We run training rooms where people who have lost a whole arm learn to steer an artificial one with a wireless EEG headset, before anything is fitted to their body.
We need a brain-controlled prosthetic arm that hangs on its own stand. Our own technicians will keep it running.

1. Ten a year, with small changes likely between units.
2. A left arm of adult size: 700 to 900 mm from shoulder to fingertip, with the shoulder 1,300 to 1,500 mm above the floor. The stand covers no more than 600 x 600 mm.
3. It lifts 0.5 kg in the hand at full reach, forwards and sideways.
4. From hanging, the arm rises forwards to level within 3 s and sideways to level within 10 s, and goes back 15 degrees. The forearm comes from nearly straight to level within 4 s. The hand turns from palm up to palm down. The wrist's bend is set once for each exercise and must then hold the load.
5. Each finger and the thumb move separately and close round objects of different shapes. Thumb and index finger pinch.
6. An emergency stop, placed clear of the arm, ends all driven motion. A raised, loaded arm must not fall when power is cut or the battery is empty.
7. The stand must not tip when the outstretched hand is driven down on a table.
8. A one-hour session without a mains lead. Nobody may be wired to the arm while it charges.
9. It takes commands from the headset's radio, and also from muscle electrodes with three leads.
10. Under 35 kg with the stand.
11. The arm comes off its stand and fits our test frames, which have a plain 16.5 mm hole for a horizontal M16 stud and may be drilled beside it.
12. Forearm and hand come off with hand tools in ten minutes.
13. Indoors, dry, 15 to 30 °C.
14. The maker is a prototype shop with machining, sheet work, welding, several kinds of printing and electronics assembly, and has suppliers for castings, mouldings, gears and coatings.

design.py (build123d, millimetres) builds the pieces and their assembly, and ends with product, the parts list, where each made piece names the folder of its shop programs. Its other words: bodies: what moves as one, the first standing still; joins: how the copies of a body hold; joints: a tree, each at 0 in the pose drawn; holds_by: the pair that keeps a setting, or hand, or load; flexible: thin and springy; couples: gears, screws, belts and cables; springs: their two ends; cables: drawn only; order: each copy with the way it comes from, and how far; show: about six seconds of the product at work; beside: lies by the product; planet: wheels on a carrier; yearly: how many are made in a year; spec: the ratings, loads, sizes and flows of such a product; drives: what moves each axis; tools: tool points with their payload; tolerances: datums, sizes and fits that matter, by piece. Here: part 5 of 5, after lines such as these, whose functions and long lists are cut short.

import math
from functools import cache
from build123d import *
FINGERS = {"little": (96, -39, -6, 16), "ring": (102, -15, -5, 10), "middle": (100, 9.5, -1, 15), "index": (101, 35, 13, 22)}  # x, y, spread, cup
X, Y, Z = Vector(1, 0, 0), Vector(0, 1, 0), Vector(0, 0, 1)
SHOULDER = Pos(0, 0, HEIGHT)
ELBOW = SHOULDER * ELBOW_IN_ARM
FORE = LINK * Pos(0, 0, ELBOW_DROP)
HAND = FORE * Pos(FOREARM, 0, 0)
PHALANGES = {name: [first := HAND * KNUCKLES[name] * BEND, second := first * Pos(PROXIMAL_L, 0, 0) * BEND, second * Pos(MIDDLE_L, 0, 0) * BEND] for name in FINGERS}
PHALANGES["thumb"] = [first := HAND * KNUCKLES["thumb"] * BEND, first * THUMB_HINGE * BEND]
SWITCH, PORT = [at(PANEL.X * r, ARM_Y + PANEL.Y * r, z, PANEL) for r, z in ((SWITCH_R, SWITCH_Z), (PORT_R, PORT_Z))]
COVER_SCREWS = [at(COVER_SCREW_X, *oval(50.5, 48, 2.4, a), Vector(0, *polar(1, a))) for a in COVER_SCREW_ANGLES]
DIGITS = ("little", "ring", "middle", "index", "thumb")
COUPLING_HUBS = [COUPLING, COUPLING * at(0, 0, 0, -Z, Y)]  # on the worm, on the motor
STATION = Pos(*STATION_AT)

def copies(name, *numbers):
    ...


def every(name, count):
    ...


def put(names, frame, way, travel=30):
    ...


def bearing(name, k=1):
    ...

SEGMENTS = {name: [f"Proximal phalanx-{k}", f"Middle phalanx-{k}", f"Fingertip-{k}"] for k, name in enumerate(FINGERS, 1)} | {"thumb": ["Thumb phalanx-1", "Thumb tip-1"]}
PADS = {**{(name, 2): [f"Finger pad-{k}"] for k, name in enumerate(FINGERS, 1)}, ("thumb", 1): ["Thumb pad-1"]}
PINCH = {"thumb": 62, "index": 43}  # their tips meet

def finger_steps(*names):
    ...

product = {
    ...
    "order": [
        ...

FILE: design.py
        {"group": "elbow", "steps": [
            {"put": ["Elbow frame-1"]}, put(copies("Frame insert", 1, 3), SHOULDER, -X), put(copies("Frame insert", 2, 4), SHOULDER, X), put(["Elbow motor-1", "Elbow motor shaft-1"], ELBOW, Z, 25), put(every("Elbow motor screw", 4), ELBOW, -Z),
            put(["Coupling hub-2"], ELBOW, -Z), put(["Set screw-2"], COUPLING_HUBS[1], X, 15), put(["@knuckle"], ELBOW, -Z), put(every("Knuckle screw", 3), ELBOW, Z, 15), put(["Regulator-1"], SHOULDER, -Y), put(every("Regulator screw", 2), SHOULDER, -Y)]},
        {"group": "upper arm", "steps": [
            {"put": ["Shoulder plate-1"]}, put(bearing("Pinion bearing"), SHOULDER, Y), put(["Pinion-1"], SHOULDER, Y), put(["Lift motor-1", "Lift motor shaft-1"], SHOULDER, -Y, 50), put(every("Lift motor screw", 4), SHOULDER, Y),
            put(["@elbow"], SHOULDER, -Z, 70), put(every("Rail bolt", 4), SHOULDER, Y, 45), put(every("Rail nut", 4), SHOULDER, -Y), put(["Battery pad-1"], SHOULDER, Y), put(["Battery-1"], SHOULDER, Y), put(["Battery strap-1"], SHOULDER, Y), put(every("Strap screw", 2), SHOULDER, Y),
            put(["Controller board-1"], SHOULDER, -Y), put(every("Controller screw", 4), SHOULDER, -Y)]},
        put(["@upper arm"], SHOULDER, -Y, 50), put(["Lift pin-1"], SHOULDER, Z), put(["Lift washer-1"], SHOULDER, -Y), put(["Lift nut-1"], SHOULDER, -Y),
        {"group": "front shell", "steps": [{"put": ["Front shell-1"]}, put(["Shoulder dome-1"], SHOULDER, Z)]},
        {"group": "rear shell", "steps": [{"put": ["Rear shell-1"]}, put(["Stop switch-1", "Stop switch rocker-1"], SWITCH, Z), put(["Port-1", "Port insert-1", "Port pins-1"], PORT, -Z), put(["Port nut-1"], PORT, Z)]},
        put(["@rear shell"], SHOULDER, Y, 70), put(["@front shell"], SHOULDER, -Y, 70), put(["Upper shell screw-1", "Lower shell screw-1"], SHOULDER, -X), put(["Upper shell screw-2", "Lower shell screw-2"], SHOULDER, X),
        put(["Forearm socket-1"], FORE, X, 50), put(["Upper link bolt-1", "Lower link bolt-1"], FORE, Y, 50), put(every("Link nut", 2), FORE, -Y),
        {"group": "servo bed", "steps": [
            {"put": ["Servo bed-1"]}, *[put([f"Finger servo-{k}", f"Finger servo horn-{k}"], FORE, Z, 50) for k in range(1, 5)], put(["Thermistor-1"], FORE, Z, 55), put(["Finger servo-5", "Finger servo horn-5"], FORE, Z, 50),
            put(every("Servo screw", 20), FORE, Z), put(every("Horn stud", 10), FORE, Z), put(every("Pulley", 5), FORE, Z),
            put(every("Horn screw", 5), FORE, Z), put(["Tendon guide-1"], FORE, Z, 50), put(every("Guide screw", 2), FORE, X), put(["Servo board-1"], FORE, Y), put(every("Servo board screw", 2), FORE, Y)]},
        *[{"group": f"{name} tip", "steps": [{"put": [SEGMENTS[name][k]]}, put(pads, PHALANGES[name][k], Z, 15)]} for (name, k), pads in PADS.items()],
        {"group": "palm section", "steps": [{"put": ["Palm section-1"]}, *finger_steps("little", "ring")]},
        {"group": "hand", "steps": [{"put": ["Palm-1"]}, put(["Palm pad-1"], HAND, Z), *finger_steps("middle", "index", "thumb"), put(["@palm section"], HAND, X, 110), put(every("Section screw", 2), HAND, -Z)]},
        {"group": "wrist servo", "steps": [{"put": ["Wrist servo-1", "Wrist servo horn-1"]}, put(copies("Horn stud", 11, 12), FORE, X), put(["Wrist pinion-1"], FORE, X), put(["Horn screw-6"], FORE, X)]},
        {"group": "wrist", "steps": [
            {"put": ["Wrist housing-1"]}, put(bearing("Wrist bearing", 1), FORE, -X), put(bearing("Wrist bearing", 2), FORE, X), put(["Wrist block-1"], FORE, X, 60), put(["Wrist wheel-1"], FORE, -X), put(["Wrist circlip-1"], FORE, -X),
            put(["@wrist servo"], FORE, -X, 40), put(copies("Servo screw", 21, 22, 23, 24), FORE, -X), put(["Wrist insert-1"], HAND, -Y), put(["Wrist insert-2"], HAND, Y), put(["Friction washer-1"], HAND, -Y), put(["Friction washer-2"], HAND, Y)]},
        # Forearm and hand are strung on the bench, with all five pulleys in the open
        {"group": "forearm", "steps": [
            {"put": ["Forearm shell-1"]}, put(["@wrist"], FORE, Z, 40), put(copies("Cover screw", 5, 6), FORE, -Z), put(["@servo bed"], FORE, Z, 60), put(every("Strut screw", 2), FORE, Z), put(every("Bed screw", 4), FORE, -Z),
            put(["@hand"], HAND, X, 40), put(["Wrist cap-1"], HAND, -Y), put(["Wrist cap-2"], HAND, Y), put(["Wrist screw-1"], HAND, -Y), put(["Wrist screw-2"], HAND, Y), put(["Palm cover-1"], HAND, -Z), put(every("Palm screw", 3), HAND, -Z)]},
        put(["@forearm"], FORE, X, 60), put(["Forearm lid-1"], FORE, Z, 50), *[put([f"Cover screw-{k}"], FORE * place, Z) for k, place in enumerate(COVER_SCREWS, 1)], put(["Cover screw-7"], FORE, Z),
        put(["Emergency stop box-1", "Emergency stop button-1"], STATION, Z)],
    "show": [
        {"move": {"swing": 55, "elbow": -47, "wrist roll": 90}, "seconds": 1.5},
        {"move": {**{name: 30 for name in FINGERS}, **PINCH}, "seconds": 0.6},
        {"move": {"lift": 25, "swing": 15, "elbow": 12}, "seconds": 2.1},
        {"move": {"wrist roll": 170, **{name: 0 for name in DIGITS}}, "seconds": 0.7},
        {"move": {"lift": 10, "swing": 0, "elbow": 0, "wrist roll": 0, **{name: 78 for name in FINGERS}, "index": 82}, "seconds": 1.3},
        {"move": {"thumb": 75}, "seconds": 0.4}],
    # The dowels' holes are reamed through the wheel and its two links in one clamping, and the three stay a set
    "tolerances": {"together": [["Elbow link", "Worm wheel"]]},
    "beside": ["Emergency stop box-1", "Emergency stop button-1"],
    "spec": {"grams": 30000, "volts": 11.1, "mates": [["Mount rod-1", "M16"]]},
}
